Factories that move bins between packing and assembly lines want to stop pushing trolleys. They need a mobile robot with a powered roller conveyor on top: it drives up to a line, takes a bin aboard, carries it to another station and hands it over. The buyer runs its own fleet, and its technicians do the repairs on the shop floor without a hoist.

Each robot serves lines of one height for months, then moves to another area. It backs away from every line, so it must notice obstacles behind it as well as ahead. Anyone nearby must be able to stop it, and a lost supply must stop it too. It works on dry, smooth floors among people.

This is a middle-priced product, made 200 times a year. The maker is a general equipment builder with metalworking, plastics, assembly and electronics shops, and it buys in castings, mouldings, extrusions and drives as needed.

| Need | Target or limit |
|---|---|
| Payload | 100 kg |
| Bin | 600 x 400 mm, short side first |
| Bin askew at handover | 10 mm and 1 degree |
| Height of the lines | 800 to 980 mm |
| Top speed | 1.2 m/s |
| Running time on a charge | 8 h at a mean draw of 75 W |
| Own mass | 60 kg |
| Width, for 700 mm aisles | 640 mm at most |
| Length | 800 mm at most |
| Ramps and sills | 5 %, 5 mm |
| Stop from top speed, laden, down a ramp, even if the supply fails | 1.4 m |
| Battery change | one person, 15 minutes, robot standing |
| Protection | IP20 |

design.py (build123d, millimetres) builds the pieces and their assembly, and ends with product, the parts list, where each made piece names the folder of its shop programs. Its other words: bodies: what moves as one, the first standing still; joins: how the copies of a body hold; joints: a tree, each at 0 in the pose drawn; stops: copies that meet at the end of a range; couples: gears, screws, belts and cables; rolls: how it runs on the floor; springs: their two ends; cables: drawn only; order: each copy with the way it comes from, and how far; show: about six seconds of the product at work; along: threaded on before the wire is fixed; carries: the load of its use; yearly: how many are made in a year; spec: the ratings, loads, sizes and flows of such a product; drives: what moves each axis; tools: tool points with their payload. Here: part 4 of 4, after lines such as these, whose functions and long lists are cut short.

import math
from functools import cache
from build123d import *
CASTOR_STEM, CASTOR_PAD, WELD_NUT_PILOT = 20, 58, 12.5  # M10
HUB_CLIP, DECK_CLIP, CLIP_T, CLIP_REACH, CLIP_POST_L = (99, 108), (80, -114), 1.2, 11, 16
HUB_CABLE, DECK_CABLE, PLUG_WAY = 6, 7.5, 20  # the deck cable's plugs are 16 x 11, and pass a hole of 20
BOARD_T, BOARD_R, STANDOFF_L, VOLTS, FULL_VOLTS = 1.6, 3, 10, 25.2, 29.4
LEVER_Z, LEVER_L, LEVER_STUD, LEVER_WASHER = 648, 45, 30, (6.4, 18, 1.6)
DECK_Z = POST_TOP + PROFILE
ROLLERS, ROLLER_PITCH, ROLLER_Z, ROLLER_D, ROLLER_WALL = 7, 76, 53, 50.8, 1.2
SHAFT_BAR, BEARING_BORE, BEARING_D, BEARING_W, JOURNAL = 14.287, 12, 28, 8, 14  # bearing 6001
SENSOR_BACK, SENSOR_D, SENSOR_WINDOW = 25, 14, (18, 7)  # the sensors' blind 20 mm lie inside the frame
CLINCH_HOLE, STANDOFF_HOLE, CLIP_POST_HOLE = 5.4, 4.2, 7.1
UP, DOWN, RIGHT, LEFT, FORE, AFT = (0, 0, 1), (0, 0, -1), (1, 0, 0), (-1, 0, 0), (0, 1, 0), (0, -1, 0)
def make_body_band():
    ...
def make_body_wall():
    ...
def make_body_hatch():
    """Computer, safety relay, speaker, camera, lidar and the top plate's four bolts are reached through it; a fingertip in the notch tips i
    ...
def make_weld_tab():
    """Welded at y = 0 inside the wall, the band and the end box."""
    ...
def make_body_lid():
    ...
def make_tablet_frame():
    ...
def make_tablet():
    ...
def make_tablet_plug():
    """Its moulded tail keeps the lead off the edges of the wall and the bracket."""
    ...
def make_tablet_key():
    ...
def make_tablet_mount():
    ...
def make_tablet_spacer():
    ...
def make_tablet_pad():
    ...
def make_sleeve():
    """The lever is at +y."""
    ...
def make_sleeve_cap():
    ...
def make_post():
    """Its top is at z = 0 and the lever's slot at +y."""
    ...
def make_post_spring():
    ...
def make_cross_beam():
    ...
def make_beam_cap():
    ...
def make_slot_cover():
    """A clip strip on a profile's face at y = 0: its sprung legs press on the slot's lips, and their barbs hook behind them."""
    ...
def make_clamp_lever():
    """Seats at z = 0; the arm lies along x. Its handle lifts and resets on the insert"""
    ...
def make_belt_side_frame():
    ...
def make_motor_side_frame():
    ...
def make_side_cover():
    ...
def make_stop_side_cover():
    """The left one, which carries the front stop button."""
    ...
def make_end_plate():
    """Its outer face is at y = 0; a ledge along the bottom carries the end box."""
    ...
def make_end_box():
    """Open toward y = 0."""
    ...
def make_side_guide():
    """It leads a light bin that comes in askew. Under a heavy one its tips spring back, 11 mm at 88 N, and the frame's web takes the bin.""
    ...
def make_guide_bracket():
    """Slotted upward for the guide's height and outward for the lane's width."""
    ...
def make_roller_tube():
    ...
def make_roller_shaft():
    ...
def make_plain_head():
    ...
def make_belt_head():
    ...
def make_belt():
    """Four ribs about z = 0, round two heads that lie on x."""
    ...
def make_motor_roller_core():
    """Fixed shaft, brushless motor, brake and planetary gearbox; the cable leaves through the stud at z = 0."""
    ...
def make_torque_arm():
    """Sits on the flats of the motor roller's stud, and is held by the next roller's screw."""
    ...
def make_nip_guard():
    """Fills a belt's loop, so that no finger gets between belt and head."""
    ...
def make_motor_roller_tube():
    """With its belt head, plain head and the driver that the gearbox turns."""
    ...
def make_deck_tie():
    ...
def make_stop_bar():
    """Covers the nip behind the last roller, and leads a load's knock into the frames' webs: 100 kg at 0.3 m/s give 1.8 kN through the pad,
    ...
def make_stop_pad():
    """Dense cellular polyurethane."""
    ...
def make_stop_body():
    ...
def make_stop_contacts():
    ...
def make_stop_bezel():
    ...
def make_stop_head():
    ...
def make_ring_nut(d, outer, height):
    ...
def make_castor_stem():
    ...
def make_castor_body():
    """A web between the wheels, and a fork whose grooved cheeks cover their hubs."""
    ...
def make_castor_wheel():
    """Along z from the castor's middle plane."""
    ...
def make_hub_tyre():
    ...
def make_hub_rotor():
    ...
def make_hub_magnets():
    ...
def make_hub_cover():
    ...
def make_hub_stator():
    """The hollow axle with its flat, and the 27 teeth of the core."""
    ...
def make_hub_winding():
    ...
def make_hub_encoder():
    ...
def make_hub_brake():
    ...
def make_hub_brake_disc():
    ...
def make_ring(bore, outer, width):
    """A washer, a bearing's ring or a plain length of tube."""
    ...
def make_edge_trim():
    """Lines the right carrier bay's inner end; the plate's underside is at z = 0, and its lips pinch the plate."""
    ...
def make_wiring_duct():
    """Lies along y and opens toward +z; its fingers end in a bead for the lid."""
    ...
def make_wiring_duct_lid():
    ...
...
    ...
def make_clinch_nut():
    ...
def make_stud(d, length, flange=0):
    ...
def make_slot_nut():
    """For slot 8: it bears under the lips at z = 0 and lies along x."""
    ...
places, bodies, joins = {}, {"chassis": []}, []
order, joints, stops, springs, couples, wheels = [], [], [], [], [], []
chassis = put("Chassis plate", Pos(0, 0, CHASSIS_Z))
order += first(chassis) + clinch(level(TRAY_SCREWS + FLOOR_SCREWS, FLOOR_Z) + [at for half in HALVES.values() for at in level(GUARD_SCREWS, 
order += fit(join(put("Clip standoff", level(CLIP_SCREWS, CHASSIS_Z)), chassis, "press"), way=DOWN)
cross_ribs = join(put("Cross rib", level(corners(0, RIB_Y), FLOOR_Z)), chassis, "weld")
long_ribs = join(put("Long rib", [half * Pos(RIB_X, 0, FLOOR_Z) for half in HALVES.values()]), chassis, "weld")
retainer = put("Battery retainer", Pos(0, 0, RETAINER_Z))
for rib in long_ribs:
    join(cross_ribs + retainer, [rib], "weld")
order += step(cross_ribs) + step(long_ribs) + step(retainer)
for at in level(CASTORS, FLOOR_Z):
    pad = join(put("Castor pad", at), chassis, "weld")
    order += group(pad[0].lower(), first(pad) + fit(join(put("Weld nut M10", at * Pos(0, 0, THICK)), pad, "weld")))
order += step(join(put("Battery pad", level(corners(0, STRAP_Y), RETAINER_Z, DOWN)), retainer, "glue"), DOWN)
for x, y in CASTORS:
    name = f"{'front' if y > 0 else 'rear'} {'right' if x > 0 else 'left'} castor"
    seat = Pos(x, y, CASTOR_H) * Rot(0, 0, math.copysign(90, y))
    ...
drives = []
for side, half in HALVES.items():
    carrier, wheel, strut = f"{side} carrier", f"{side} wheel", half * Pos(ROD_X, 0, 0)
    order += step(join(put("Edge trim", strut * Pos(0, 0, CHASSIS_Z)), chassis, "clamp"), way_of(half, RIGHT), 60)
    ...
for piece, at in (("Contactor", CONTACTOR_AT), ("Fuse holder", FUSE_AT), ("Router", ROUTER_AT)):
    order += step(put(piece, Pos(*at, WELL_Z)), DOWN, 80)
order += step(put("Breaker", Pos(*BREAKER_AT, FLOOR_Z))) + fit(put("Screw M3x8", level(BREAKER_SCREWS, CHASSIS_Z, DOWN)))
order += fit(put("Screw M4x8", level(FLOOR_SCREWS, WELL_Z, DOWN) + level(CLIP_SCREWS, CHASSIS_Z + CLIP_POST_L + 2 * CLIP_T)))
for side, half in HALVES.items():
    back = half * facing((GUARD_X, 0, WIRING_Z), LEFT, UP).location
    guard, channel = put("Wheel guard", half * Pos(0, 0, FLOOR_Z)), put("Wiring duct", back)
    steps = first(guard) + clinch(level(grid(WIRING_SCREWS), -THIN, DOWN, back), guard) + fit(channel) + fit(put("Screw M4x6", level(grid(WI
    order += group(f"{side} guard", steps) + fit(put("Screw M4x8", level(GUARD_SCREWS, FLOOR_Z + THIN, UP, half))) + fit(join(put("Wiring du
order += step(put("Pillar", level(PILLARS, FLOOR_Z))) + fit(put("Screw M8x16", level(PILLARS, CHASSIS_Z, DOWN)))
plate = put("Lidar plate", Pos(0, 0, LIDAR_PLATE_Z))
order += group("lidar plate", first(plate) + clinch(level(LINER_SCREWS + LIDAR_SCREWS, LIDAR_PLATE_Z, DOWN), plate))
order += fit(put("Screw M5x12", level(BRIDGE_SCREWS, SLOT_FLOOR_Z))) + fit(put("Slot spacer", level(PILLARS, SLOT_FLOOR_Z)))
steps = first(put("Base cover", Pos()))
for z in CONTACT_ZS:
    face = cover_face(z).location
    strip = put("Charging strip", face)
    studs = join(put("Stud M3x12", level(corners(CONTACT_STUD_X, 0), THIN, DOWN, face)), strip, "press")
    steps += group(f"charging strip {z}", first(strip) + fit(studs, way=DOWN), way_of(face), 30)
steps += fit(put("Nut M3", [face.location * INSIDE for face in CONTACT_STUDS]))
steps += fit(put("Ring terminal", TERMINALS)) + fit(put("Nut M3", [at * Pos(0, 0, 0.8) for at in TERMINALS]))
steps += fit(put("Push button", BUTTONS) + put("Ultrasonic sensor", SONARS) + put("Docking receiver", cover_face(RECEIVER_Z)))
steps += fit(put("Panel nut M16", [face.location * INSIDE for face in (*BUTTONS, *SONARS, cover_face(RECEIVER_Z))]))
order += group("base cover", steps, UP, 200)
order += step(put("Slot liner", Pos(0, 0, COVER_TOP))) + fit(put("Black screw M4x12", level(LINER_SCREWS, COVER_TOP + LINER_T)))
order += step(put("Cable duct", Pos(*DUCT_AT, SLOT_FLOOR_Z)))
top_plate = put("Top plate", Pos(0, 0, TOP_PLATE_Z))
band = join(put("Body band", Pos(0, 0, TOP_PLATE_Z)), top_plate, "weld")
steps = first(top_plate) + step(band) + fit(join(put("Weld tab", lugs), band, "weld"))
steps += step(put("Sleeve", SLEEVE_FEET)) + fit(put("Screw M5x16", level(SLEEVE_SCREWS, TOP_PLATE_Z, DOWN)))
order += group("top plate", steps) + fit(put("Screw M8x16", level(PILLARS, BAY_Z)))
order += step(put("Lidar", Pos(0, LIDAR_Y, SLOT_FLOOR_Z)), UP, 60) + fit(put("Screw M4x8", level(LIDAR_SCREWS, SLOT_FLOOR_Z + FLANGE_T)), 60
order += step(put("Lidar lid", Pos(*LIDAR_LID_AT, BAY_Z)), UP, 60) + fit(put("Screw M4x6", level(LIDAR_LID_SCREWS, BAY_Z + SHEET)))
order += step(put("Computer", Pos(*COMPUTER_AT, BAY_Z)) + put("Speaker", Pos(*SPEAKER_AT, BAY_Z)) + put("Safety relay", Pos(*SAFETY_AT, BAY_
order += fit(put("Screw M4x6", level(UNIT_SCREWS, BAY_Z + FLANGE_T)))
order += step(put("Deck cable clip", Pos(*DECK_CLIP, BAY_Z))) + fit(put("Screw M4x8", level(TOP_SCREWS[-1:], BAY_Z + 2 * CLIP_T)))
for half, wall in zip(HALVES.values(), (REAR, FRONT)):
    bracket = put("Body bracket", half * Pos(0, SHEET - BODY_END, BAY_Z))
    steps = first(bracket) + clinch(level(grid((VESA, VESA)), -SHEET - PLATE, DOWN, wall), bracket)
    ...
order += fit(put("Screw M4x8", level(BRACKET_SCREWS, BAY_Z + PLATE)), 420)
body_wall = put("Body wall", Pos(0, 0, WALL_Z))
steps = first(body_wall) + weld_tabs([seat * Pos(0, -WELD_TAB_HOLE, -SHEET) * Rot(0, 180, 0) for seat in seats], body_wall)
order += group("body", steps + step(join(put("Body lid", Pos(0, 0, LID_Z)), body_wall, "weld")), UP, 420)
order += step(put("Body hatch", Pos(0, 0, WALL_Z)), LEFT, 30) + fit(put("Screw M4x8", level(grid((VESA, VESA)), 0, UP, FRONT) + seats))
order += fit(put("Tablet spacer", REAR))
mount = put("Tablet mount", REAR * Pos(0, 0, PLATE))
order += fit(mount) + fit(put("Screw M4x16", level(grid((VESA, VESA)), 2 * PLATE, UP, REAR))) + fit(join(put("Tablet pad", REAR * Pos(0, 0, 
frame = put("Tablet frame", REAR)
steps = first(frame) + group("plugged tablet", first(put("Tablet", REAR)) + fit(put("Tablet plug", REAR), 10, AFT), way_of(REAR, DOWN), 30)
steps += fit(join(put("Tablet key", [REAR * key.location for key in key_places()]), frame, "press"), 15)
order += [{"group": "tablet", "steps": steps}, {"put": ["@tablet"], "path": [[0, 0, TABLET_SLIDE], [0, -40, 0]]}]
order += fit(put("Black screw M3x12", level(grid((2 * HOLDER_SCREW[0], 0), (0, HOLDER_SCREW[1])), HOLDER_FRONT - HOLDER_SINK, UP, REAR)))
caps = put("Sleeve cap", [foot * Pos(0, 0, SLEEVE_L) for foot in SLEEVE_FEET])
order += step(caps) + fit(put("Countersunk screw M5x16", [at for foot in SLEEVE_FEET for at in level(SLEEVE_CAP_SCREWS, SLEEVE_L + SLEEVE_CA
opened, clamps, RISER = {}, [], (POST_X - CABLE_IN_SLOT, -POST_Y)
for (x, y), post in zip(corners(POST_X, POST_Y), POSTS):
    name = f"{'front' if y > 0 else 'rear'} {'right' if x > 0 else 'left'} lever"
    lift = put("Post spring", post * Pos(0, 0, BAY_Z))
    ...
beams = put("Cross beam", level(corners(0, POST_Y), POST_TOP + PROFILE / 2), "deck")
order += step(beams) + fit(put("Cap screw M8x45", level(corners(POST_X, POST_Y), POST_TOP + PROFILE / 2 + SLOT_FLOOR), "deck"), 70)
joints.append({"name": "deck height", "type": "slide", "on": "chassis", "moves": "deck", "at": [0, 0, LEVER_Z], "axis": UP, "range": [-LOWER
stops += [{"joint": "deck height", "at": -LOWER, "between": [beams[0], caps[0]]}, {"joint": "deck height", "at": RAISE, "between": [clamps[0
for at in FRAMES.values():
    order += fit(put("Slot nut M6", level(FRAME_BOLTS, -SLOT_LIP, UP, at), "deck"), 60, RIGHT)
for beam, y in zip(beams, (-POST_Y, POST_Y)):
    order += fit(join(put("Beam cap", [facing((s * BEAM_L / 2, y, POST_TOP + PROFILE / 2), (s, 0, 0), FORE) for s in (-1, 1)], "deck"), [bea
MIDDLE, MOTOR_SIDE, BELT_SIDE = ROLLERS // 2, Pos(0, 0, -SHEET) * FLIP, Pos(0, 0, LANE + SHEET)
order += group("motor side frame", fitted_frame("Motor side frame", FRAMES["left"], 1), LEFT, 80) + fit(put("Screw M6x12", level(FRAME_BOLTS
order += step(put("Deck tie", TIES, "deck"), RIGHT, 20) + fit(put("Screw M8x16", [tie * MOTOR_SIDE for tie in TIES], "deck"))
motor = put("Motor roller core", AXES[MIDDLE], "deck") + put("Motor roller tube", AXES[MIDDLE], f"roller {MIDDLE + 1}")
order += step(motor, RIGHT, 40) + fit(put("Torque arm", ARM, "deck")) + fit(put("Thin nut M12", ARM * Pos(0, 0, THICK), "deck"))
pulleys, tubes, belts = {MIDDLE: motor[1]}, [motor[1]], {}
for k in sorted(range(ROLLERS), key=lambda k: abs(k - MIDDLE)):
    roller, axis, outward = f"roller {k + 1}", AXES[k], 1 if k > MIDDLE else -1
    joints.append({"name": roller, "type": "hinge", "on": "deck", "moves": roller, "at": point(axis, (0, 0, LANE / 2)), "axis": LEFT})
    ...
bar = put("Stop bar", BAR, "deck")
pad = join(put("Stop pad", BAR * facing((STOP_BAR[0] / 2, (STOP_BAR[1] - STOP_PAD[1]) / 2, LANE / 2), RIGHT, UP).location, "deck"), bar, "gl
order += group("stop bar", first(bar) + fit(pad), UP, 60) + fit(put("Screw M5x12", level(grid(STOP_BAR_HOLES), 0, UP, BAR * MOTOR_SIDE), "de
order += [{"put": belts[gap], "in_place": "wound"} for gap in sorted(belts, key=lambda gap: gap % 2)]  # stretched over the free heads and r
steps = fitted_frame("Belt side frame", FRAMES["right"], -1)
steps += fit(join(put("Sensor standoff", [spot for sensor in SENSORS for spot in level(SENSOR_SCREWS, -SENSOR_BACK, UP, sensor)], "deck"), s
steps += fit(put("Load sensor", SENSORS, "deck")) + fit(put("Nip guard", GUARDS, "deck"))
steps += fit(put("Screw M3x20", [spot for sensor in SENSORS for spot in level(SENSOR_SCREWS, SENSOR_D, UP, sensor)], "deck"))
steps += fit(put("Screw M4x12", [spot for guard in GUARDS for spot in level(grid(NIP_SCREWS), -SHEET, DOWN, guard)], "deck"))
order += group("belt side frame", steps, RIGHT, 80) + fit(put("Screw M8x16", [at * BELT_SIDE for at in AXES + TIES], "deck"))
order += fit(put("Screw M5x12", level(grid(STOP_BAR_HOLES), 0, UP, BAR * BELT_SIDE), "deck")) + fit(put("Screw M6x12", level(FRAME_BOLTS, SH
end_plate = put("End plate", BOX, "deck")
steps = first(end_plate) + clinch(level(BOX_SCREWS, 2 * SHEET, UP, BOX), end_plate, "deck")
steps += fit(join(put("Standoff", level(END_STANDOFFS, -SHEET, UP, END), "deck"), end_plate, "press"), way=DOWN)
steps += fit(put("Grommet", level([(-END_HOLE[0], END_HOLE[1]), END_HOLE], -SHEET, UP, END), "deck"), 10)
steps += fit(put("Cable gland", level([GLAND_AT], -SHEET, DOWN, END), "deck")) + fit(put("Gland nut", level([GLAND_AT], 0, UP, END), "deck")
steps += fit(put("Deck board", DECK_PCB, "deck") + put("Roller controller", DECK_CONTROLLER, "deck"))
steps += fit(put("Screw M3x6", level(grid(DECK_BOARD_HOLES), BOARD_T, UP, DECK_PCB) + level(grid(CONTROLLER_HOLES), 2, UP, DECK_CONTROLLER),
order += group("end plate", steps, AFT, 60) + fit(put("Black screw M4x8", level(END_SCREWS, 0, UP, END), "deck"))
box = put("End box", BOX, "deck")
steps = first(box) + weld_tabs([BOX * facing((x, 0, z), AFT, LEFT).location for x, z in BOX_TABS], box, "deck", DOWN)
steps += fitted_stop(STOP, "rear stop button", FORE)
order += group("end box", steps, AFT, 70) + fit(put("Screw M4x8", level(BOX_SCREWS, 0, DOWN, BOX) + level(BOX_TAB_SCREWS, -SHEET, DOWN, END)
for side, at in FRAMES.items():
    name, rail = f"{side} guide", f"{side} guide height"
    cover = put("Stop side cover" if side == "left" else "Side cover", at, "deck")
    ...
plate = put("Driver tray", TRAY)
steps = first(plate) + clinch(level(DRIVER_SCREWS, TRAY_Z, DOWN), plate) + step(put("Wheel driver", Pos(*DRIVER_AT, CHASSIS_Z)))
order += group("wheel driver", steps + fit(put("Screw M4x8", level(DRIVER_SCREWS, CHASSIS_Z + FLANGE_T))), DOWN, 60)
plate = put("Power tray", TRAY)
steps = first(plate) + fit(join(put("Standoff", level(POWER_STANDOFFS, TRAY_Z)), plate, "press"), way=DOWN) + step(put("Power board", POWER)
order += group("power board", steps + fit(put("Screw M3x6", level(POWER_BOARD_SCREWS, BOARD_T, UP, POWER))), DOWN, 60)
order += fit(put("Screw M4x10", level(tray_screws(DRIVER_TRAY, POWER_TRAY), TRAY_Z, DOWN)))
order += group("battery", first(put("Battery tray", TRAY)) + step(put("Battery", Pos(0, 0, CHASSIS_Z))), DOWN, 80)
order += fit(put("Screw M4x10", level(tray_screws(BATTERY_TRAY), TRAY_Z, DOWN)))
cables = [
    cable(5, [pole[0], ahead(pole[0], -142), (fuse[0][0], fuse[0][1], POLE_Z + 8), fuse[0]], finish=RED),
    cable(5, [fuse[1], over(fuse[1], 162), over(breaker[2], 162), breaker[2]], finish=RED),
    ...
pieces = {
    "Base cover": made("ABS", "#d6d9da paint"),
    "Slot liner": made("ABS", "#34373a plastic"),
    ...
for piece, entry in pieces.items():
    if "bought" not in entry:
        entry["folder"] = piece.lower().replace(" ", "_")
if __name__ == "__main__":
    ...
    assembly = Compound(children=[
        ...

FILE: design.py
        *[at * make_slot_spacer() for at in places["Slot spacer"]],  # Slot spacer
        *[at * make_guide_rod() for at in places["Guide rod"]],  # Guide rod
        *[at * make_rod_bridge() for at in places["Rod bridge"]],  # Rod bridge
        *[at * make_bush_spacer() for at in places["Bush spacer"]],  # Bush spacer
        *[at * make_wheel_carrier() for at in places["Wheel carrier"]],  # Wheel carrier
        *[at * make_axle_cap() for at in places["Axle cap"]],  # Axle cap
        *[at * make_spring() for at in places["Spring"]],  # Spring
        *[at * make_bump_tube() for at in places["Bump tube"]],  # Bump tube
        *[at * make_droop_washer() for at in places["Droop washer"]],  # Droop washer
        *[at * make_battery_retainer() for at in places["Battery retainer"]],  # Battery retainer
        *[at * make_battery_pad() for at in places["Battery pad"]],  # Battery pad
        *[at * make_lidar_plate() for at in places["Lidar plate"]],  # Lidar plate
        *[at * make_cable_duct() for at in places["Cable duct"]],  # Cable duct
        *[at * make_top_plate() for at in places["Top plate"]],  # Top plate
        *[at * make_lidar_lid() for at in places["Lidar lid"]],  # Lidar lid
        *[at * make_body_band() for at in places["Body band"]],  # Body band
        *[at * make_body_wall() for at in places["Body wall"]],  # Body wall
        *[at * make_body_lid() for at in places["Body lid"]],  # Body lid
        *[at * make_body_hatch() for at in places["Body hatch"]],  # Body hatch
        *[at * make_weld_tab() for at in places["Weld tab"]],  # Weld tab
        *[at * make_body_bracket() for at in places["Body bracket"]],  # Body bracket
        *[at * make_tablet_frame() for at in places["Tablet frame"]],  # Tablet frame
        *[at * make_tablet_key() for at in places["Tablet key"]],  # Tablet key
        *[at * make_tablet_mount() for at in places["Tablet mount"]],  # Tablet mount
        *[at * make_tablet_spacer() for at in places["Tablet spacer"]],  # Tablet spacer
        *[at * make_tablet_pad() for at in places["Tablet pad"]],  # Tablet pad
        *[at * make_sleeve() for at in places["Sleeve"]],  # Sleeve
        *[at * make_sleeve_cap() for at in places["Sleeve cap"]],  # Sleeve cap
        *[at * make_post() for at in places["Post"]],  # Post
        *[at * make_post_spring() for at in places["Post spring"]],  # Post spring
        *[at * make_cross_beam() for at in places["Cross beam"]],  # Cross beam
        *[at * make_belt_side_frame() for at in places["Belt side frame"]],  # Belt side frame
        *[at * make_motor_side_frame() for at in places["Motor side frame"]],  # Motor side frame
        *[at * make_side_cover() for at in places["Side cover"]],  # Side cover
        *[at * make_stop_side_cover() for at in places["Stop side cover"]],  # Stop side cover
        *[at * make_end_plate() for at in places["End plate"]],  # End plate
        *[at * make_end_box() for at in places["End box"]],  # End box
        *[at * make_side_guide() for at in places["Side guide"]],  # Side guide
        *[at * make_guide_bracket() for at in places["Guide bracket"]],  # Guide bracket
        *[at * make_deck_tie() for at in places["Deck tie"]],  # Deck tie
        *[at * make_stop_bar() for at in places["Stop bar"]],  # Stop bar
        *[at * make_stop_pad() for at in places["Stop pad"]],  # Stop pad
        *[at * make_torque_arm() for at in places["Torque arm"]],  # Torque arm
        *[at * make_nip_guard() for at in places["Nip guard"]],  # Nip guard
        *[at * make_roller_tube() for at in places["Roller tube"]],  # Roller tube
        *[at * make_roller_shaft() for at in places["Roller shaft"]],  # Roller shaft
        *[at * make_plain_head() for at in places["Plain head"]],  # Plain head
        *[at * make_belt_head() for at in places["Belt head"]],  # Belt head
        *[at * make_power_board() for at in places["Power board"]],  # Power board
        *[at * make_deck_board() for at in places["Deck board"]],  # Deck board
        *[at * make_hub_stator() for at in places["Hub stator"]],  # Hub stator
        *[at * make_hub_winding() for at in places["Hub winding"]],  # Hub winding
        *[at * make_hub_encoder() for at in places["Hub encoder"]],  # Hub encoder
        *[at * make_hub_brake() for at in places["Hub brake"]],  # Hub brake
        *[at * make_hub_brake_disc() for at in places["Hub brake disc"]],  # Hub brake disc
        *[at * make_ring(17, 22.8, 10) for at in places["Hub inner ring"]],  # Hub inner ring
        *[at * make_ring(23, 35, 10) for at in places["Hub outer ring"]],  # Hub outer ring
        *[at * make_hub_rotor() for at in places["Hub rotor"]],  # Hub rotor
        *[at * make_hub_magnets() for at in places["Hub magnets"]],  # Hub magnets
        *[at * make_hub_cover() for at in places["Hub cover"]],  # Hub cover
        *[at * make_hub_tyre() for at in places["Hub tyre"]],  # Hub tyre
        *[at * make_castor_stem() for at in places["Castor stem"]],  # Castor stem
        *[at * make_castor_body() for at in places["Castor body"]],  # Castor body
        *[at * make_castor_wheel() for at in places["Castor wheel"]],  # Castor wheel
        *[at * make_motor_roller_core() for at in places["Motor roller core"]],  # Motor roller core
        *[at * make_motor_roller_tube() for at in places["Motor roller tube"]],  # Motor roller tube
        *[at * make_belt() for at in places["Belt"]],  # Belt
        *[at * make_ring(BEARING_BORE, 17.1, BEARING_W) for at in places["Bearing inner ring"]],  # Bearing inner ring
        *[at * make_ring(17.3, BEARING_D, BEARING_W) for at in places["Bearing outer ring"]],  # Bearing outer ring
        *[at * make_bush() for at in places["Bush"]],  # Bush
        *[at * make_circlip() for at in places["Circlip"]],  # Circlip
        *[at * make_clamp_lever() for at in places["Clamp lever"]],  # Clamp lever
        *[at * make_ring(*LEVER_WASHER) for at in places["Lever washer"]],  # Lever washer
        *[at * make_slot_cover() for at in places["Slot cover"]],  # Slot cover
        *[at * make_beam_cap() for at in places["Beam cap"]],  # Beam cap
        *[at * make_stop_body() for at in places["Stop body"]],  # Stop body
        *[at * make_stop_bezel() for at in places["Stop bezel"]],  # Stop bezel
        *[at * make_stop_head() for at in places["Stop head"]],  # Stop head
        *[at * make_ring_nut(22, 29, 6) for at in places["Stop nut"]],  # Stop nut
        *[at * make_stop_contacts() for at in places["Stop contacts"]],  # Stop contacts
        *[at * make_battery() for at in places["Battery"]],  # Battery
        *[at * make_wheel_driver() for at in places["Wheel driver"]],  # Wheel driver
        *[at * make_contactor() for at in places["Contactor"]],  # Contactor
        *[at * make_safety_relay() for at in places["Safety relay"]],  # Safety relay
        *[at * make_fuse_holder() for at in places["Fuse holder"]],  # Fuse holder
        *[at * make_breaker() for at in places["Breaker"]],  # Breaker
        *[at * make_router() for at in places["Router"]],  # Router
        *[at * make_computer() for at in places["Computer"]],  # Computer
        *[at * make_speaker() for at in places["Speaker"]],  # Speaker
        *[at * make_lidar() for at in places["Lidar"]],  # Lidar
        *[at * make_depth_camera() for at in places["Depth camera"]],  # Depth camera
        *[at * make_tablet() for at in places["Tablet"]],  # Tablet
        *[at * make_tablet_plug() for at in places["Tablet plug"]],  # Tablet plug
        *[at * make_roller_controller() for at in places["Roller controller"]],  # Roller controller
        *[at * make_load_sensor() for at in places["Load sensor"]],  # Load sensor
        *[at * make_push_button() for at in places["Push button"]],  # Push button
        *[at * make_round_sensor() for at in places["Docking receiver"]],  # Docking receiver
        *[at * make_round_sensor() for at in places["Ultrasonic sensor"]],  # Ultrasonic sensor
        *[at * make_nut(16, 19, 3) for at in places["Panel nut M16"]],  # Panel nut M16
        *[at * make_grommet() for at in places["Grommet"]],  # Grommet
        *[at * make_edge_trim() for at in places["Edge trim"]],  # Edge trim
        *[at * make_wiring_duct() for at in places["Wiring duct"]],  # Wiring duct
        *[at * make_wiring_duct_lid() for at in places["Wiring duct lid"]],  # Wiring duct lid
        *[at * make_cable_clip(HUB_CABLE) for at in places["Cable clip"]],  # Cable clip
        *[at * make_cable_clip(DECK_CABLE) for at in places["Deck cable clip"]],  # Deck cable clip
        *[at * make_gland() for at in places["Cable gland"]],  # Cable gland
        *[at * make_nut(PLUG_WAY, 24, 5) for at in places["Gland nut"]],  # Gland nut
        *[at * make_ring_terminal() for at in places["Ring terminal"]],  # Ring terminal
        *[at * make_nut(10, 17, 8, WELD_NUT_PILOT - 0.1) for at in places["Weld nut M10"]],  # Weld nut M10
        *[at * make_slot_nut() for at in places["Slot nut M6"]],  # Slot nut M6
        *[at * make_stud(6, 25, 7.5) for at in places["Weld stud M6x25"]],  # Weld stud M6x25
        *[at * make_stud(3, 12) for at in places["Stud M3x12"]],  # Stud M3x12
        *[at * make_ring(3, STANDOFF_HOLE, STANDOFF_L) for at in places["Standoff"]],  # Standoff
        *[at * make_ring(3, STANDOFF_HOLE, SENSOR_BACK) for at in places["Sensor standoff"]],  # Sensor standoff
        *[at * make_ring(4, CLIP_POST_HOLE, CLIP_POST_L) for at in places["Clip standoff"]],  # Clip standoff
        *[at * make_clinch_nut() for at in places["Clinch nut M4"]],  # Clinch nut M4
        *[at * make_nut(3, 5.5, 2.4) for at in places["Nut M3"]],  # Nut M3
        *[at * make_nut(6, 10, 5.2) for at in places["Nut M6"]],  # Nut M6
        *[at * make_nut(12, 18, 6) for at in places["Thin nut M12"]],  # Thin nut M12

        *[at * make_flange_nut() for at in places["Flange nut M8"]],  # Flange nut M8
        *[at * make_screw("ISO7380", 3, 12) for at in places["Black screw M3x12"]],  # Black screw M3x12
        *[at * make_screw("ISO7380", 4, 8) for at in places["Black screw M4x8"]],  # Black screw M4x8
        *[at * make_screw("ISO7380", 4, 12) for at in places["Black screw M4x12"]],  # Black screw M4x12
        *[at * make_screw("ISO4762", 4, 6) for at in places["Cap screw M4x6"]],  # Cap screw M4x6
        *[at * make_screw("ISO4762", 6, 25) for at in places["Cap screw M6x25"]],  # Cap screw M6x25
        *[at * make_screw("ISO4762", 8, 45) for at in places["Cap screw M8x45"]],  # Cap screw M8x45
        *[at * make_screw("ISO10642", 5, 12) for at in places["Countersunk screw M5x12"]],  # Countersunk screw M5x12
        *[at * make_screw("ISO10642", 5, 16) for at in places["Countersunk screw M5x16"]],  # Countersunk screw M5x16
        *[at * make_screw("ISO7380", 3, 6) for at in places["Screw M3x6"]],  # Screw M3x6
        *[at * make_screw("ISO7380", 3, 8) for at in places["Screw M3x8"]],  # Screw M3x8
        *[at * make_screw("ISO7380", 3, 20) for at in places["Screw M3x20"]],  # Screw M3x20
        *[at * make_screw("ISO7380", 4, 6) for at in places["Screw M4x6"]],  # Screw M4x6
        *[at * make_screw("ISO7380", 4, 8) for at in places["Screw M4x8"]],  # Screw M4x8
        *[at * make_screw("ISO7380", 4, 10) for at in places["Screw M4x10"]],  # Screw M4x10
        *[at * make_screw("ISO7380", 4, 12) for at in places["Screw M4x12"]],  # Screw M4x12
        *[at * make_screw("ISO7380", 4, 16) for at in places["Screw M4x16"]],  # Screw M4x16
        *[at * make_screw("ISO7380", 5, 12) for at in places["Screw M5x12"]],  # Screw M5x12
        *[at * make_screw("ISO7380", 5, 16) for at in places["Screw M5x16"]],  # Screw M5x16
        *[at * make_screw("ISO7380", 6, 12) for at in places["Screw M6x12"]],  # Screw M6x12
        *[at * make_screw("ISO7380", 8, 16) for at in places["Screw M8x16"]],  # Screw M8x16
    ])

# The controller's limits, for 100 kg at a height of 1000, which lift the inner castors at 1.26 m/s2 across (0.75 if 75 off centre, and 0.53 if the castors also trail inward):
#   0.5 m/s2 along; 0.5 m/s2 across as its inertial unit reads it, which is turn and cross slope together, so that it runs straight across 5 %;
#   0.4 m/s2 of that in a turn (1.2 m/s on a radius of 3.6 m, 0.6 m/s on 0.9 m); 0.3 m/s backward and over sills;
DRIVEN = f"roller {MIDDLE + 1}"
product = {
    "name": "Mobile robot with roller conveyor top",
    "yearly": 200,
    "pieces": pieces,
    "bodies": bodies,
    "joins": joins,
    "joints": joints,
    "stops": stops,
    "couples": couples,
    "springs": springs,
    "drives": drives,
    "rolls": {"along": FORE, "wheels": wheels},
    "tools": [{"on": "Belt side frame-1", "at": [0, 0, DECK_Z + ROLLER_Z + ROLLER_D / 2], "payload_kg": 100}],
    "carries": [{"on": tubes, "newtons": 981}],
    "cables": cables,
    "order": order,
    "show": [
        {"move": opened, "seconds": 0.5},
        {"move": {"deck height": 120, "right guide": 8, "left guide": 8}, "seconds": 1},
        {"move": dict.fromkeys(opened, 0), "seconds": 0.5},
        {"move": {"roll": 600}, "seconds": 1.5},
        {"move": {DRIVEN: 1080}, "seconds": 2, "steady": True},
        {"move": {"roll": 0}, "seconds": 1.5},
    ],
    "spec": {"grams": 60000, "size": [None, 713, None], "volts": VOLTS, "watts": 75, "run_hours": 8, "ip": 20},  # for dry floors indoors; watts is the mean over a shift
}
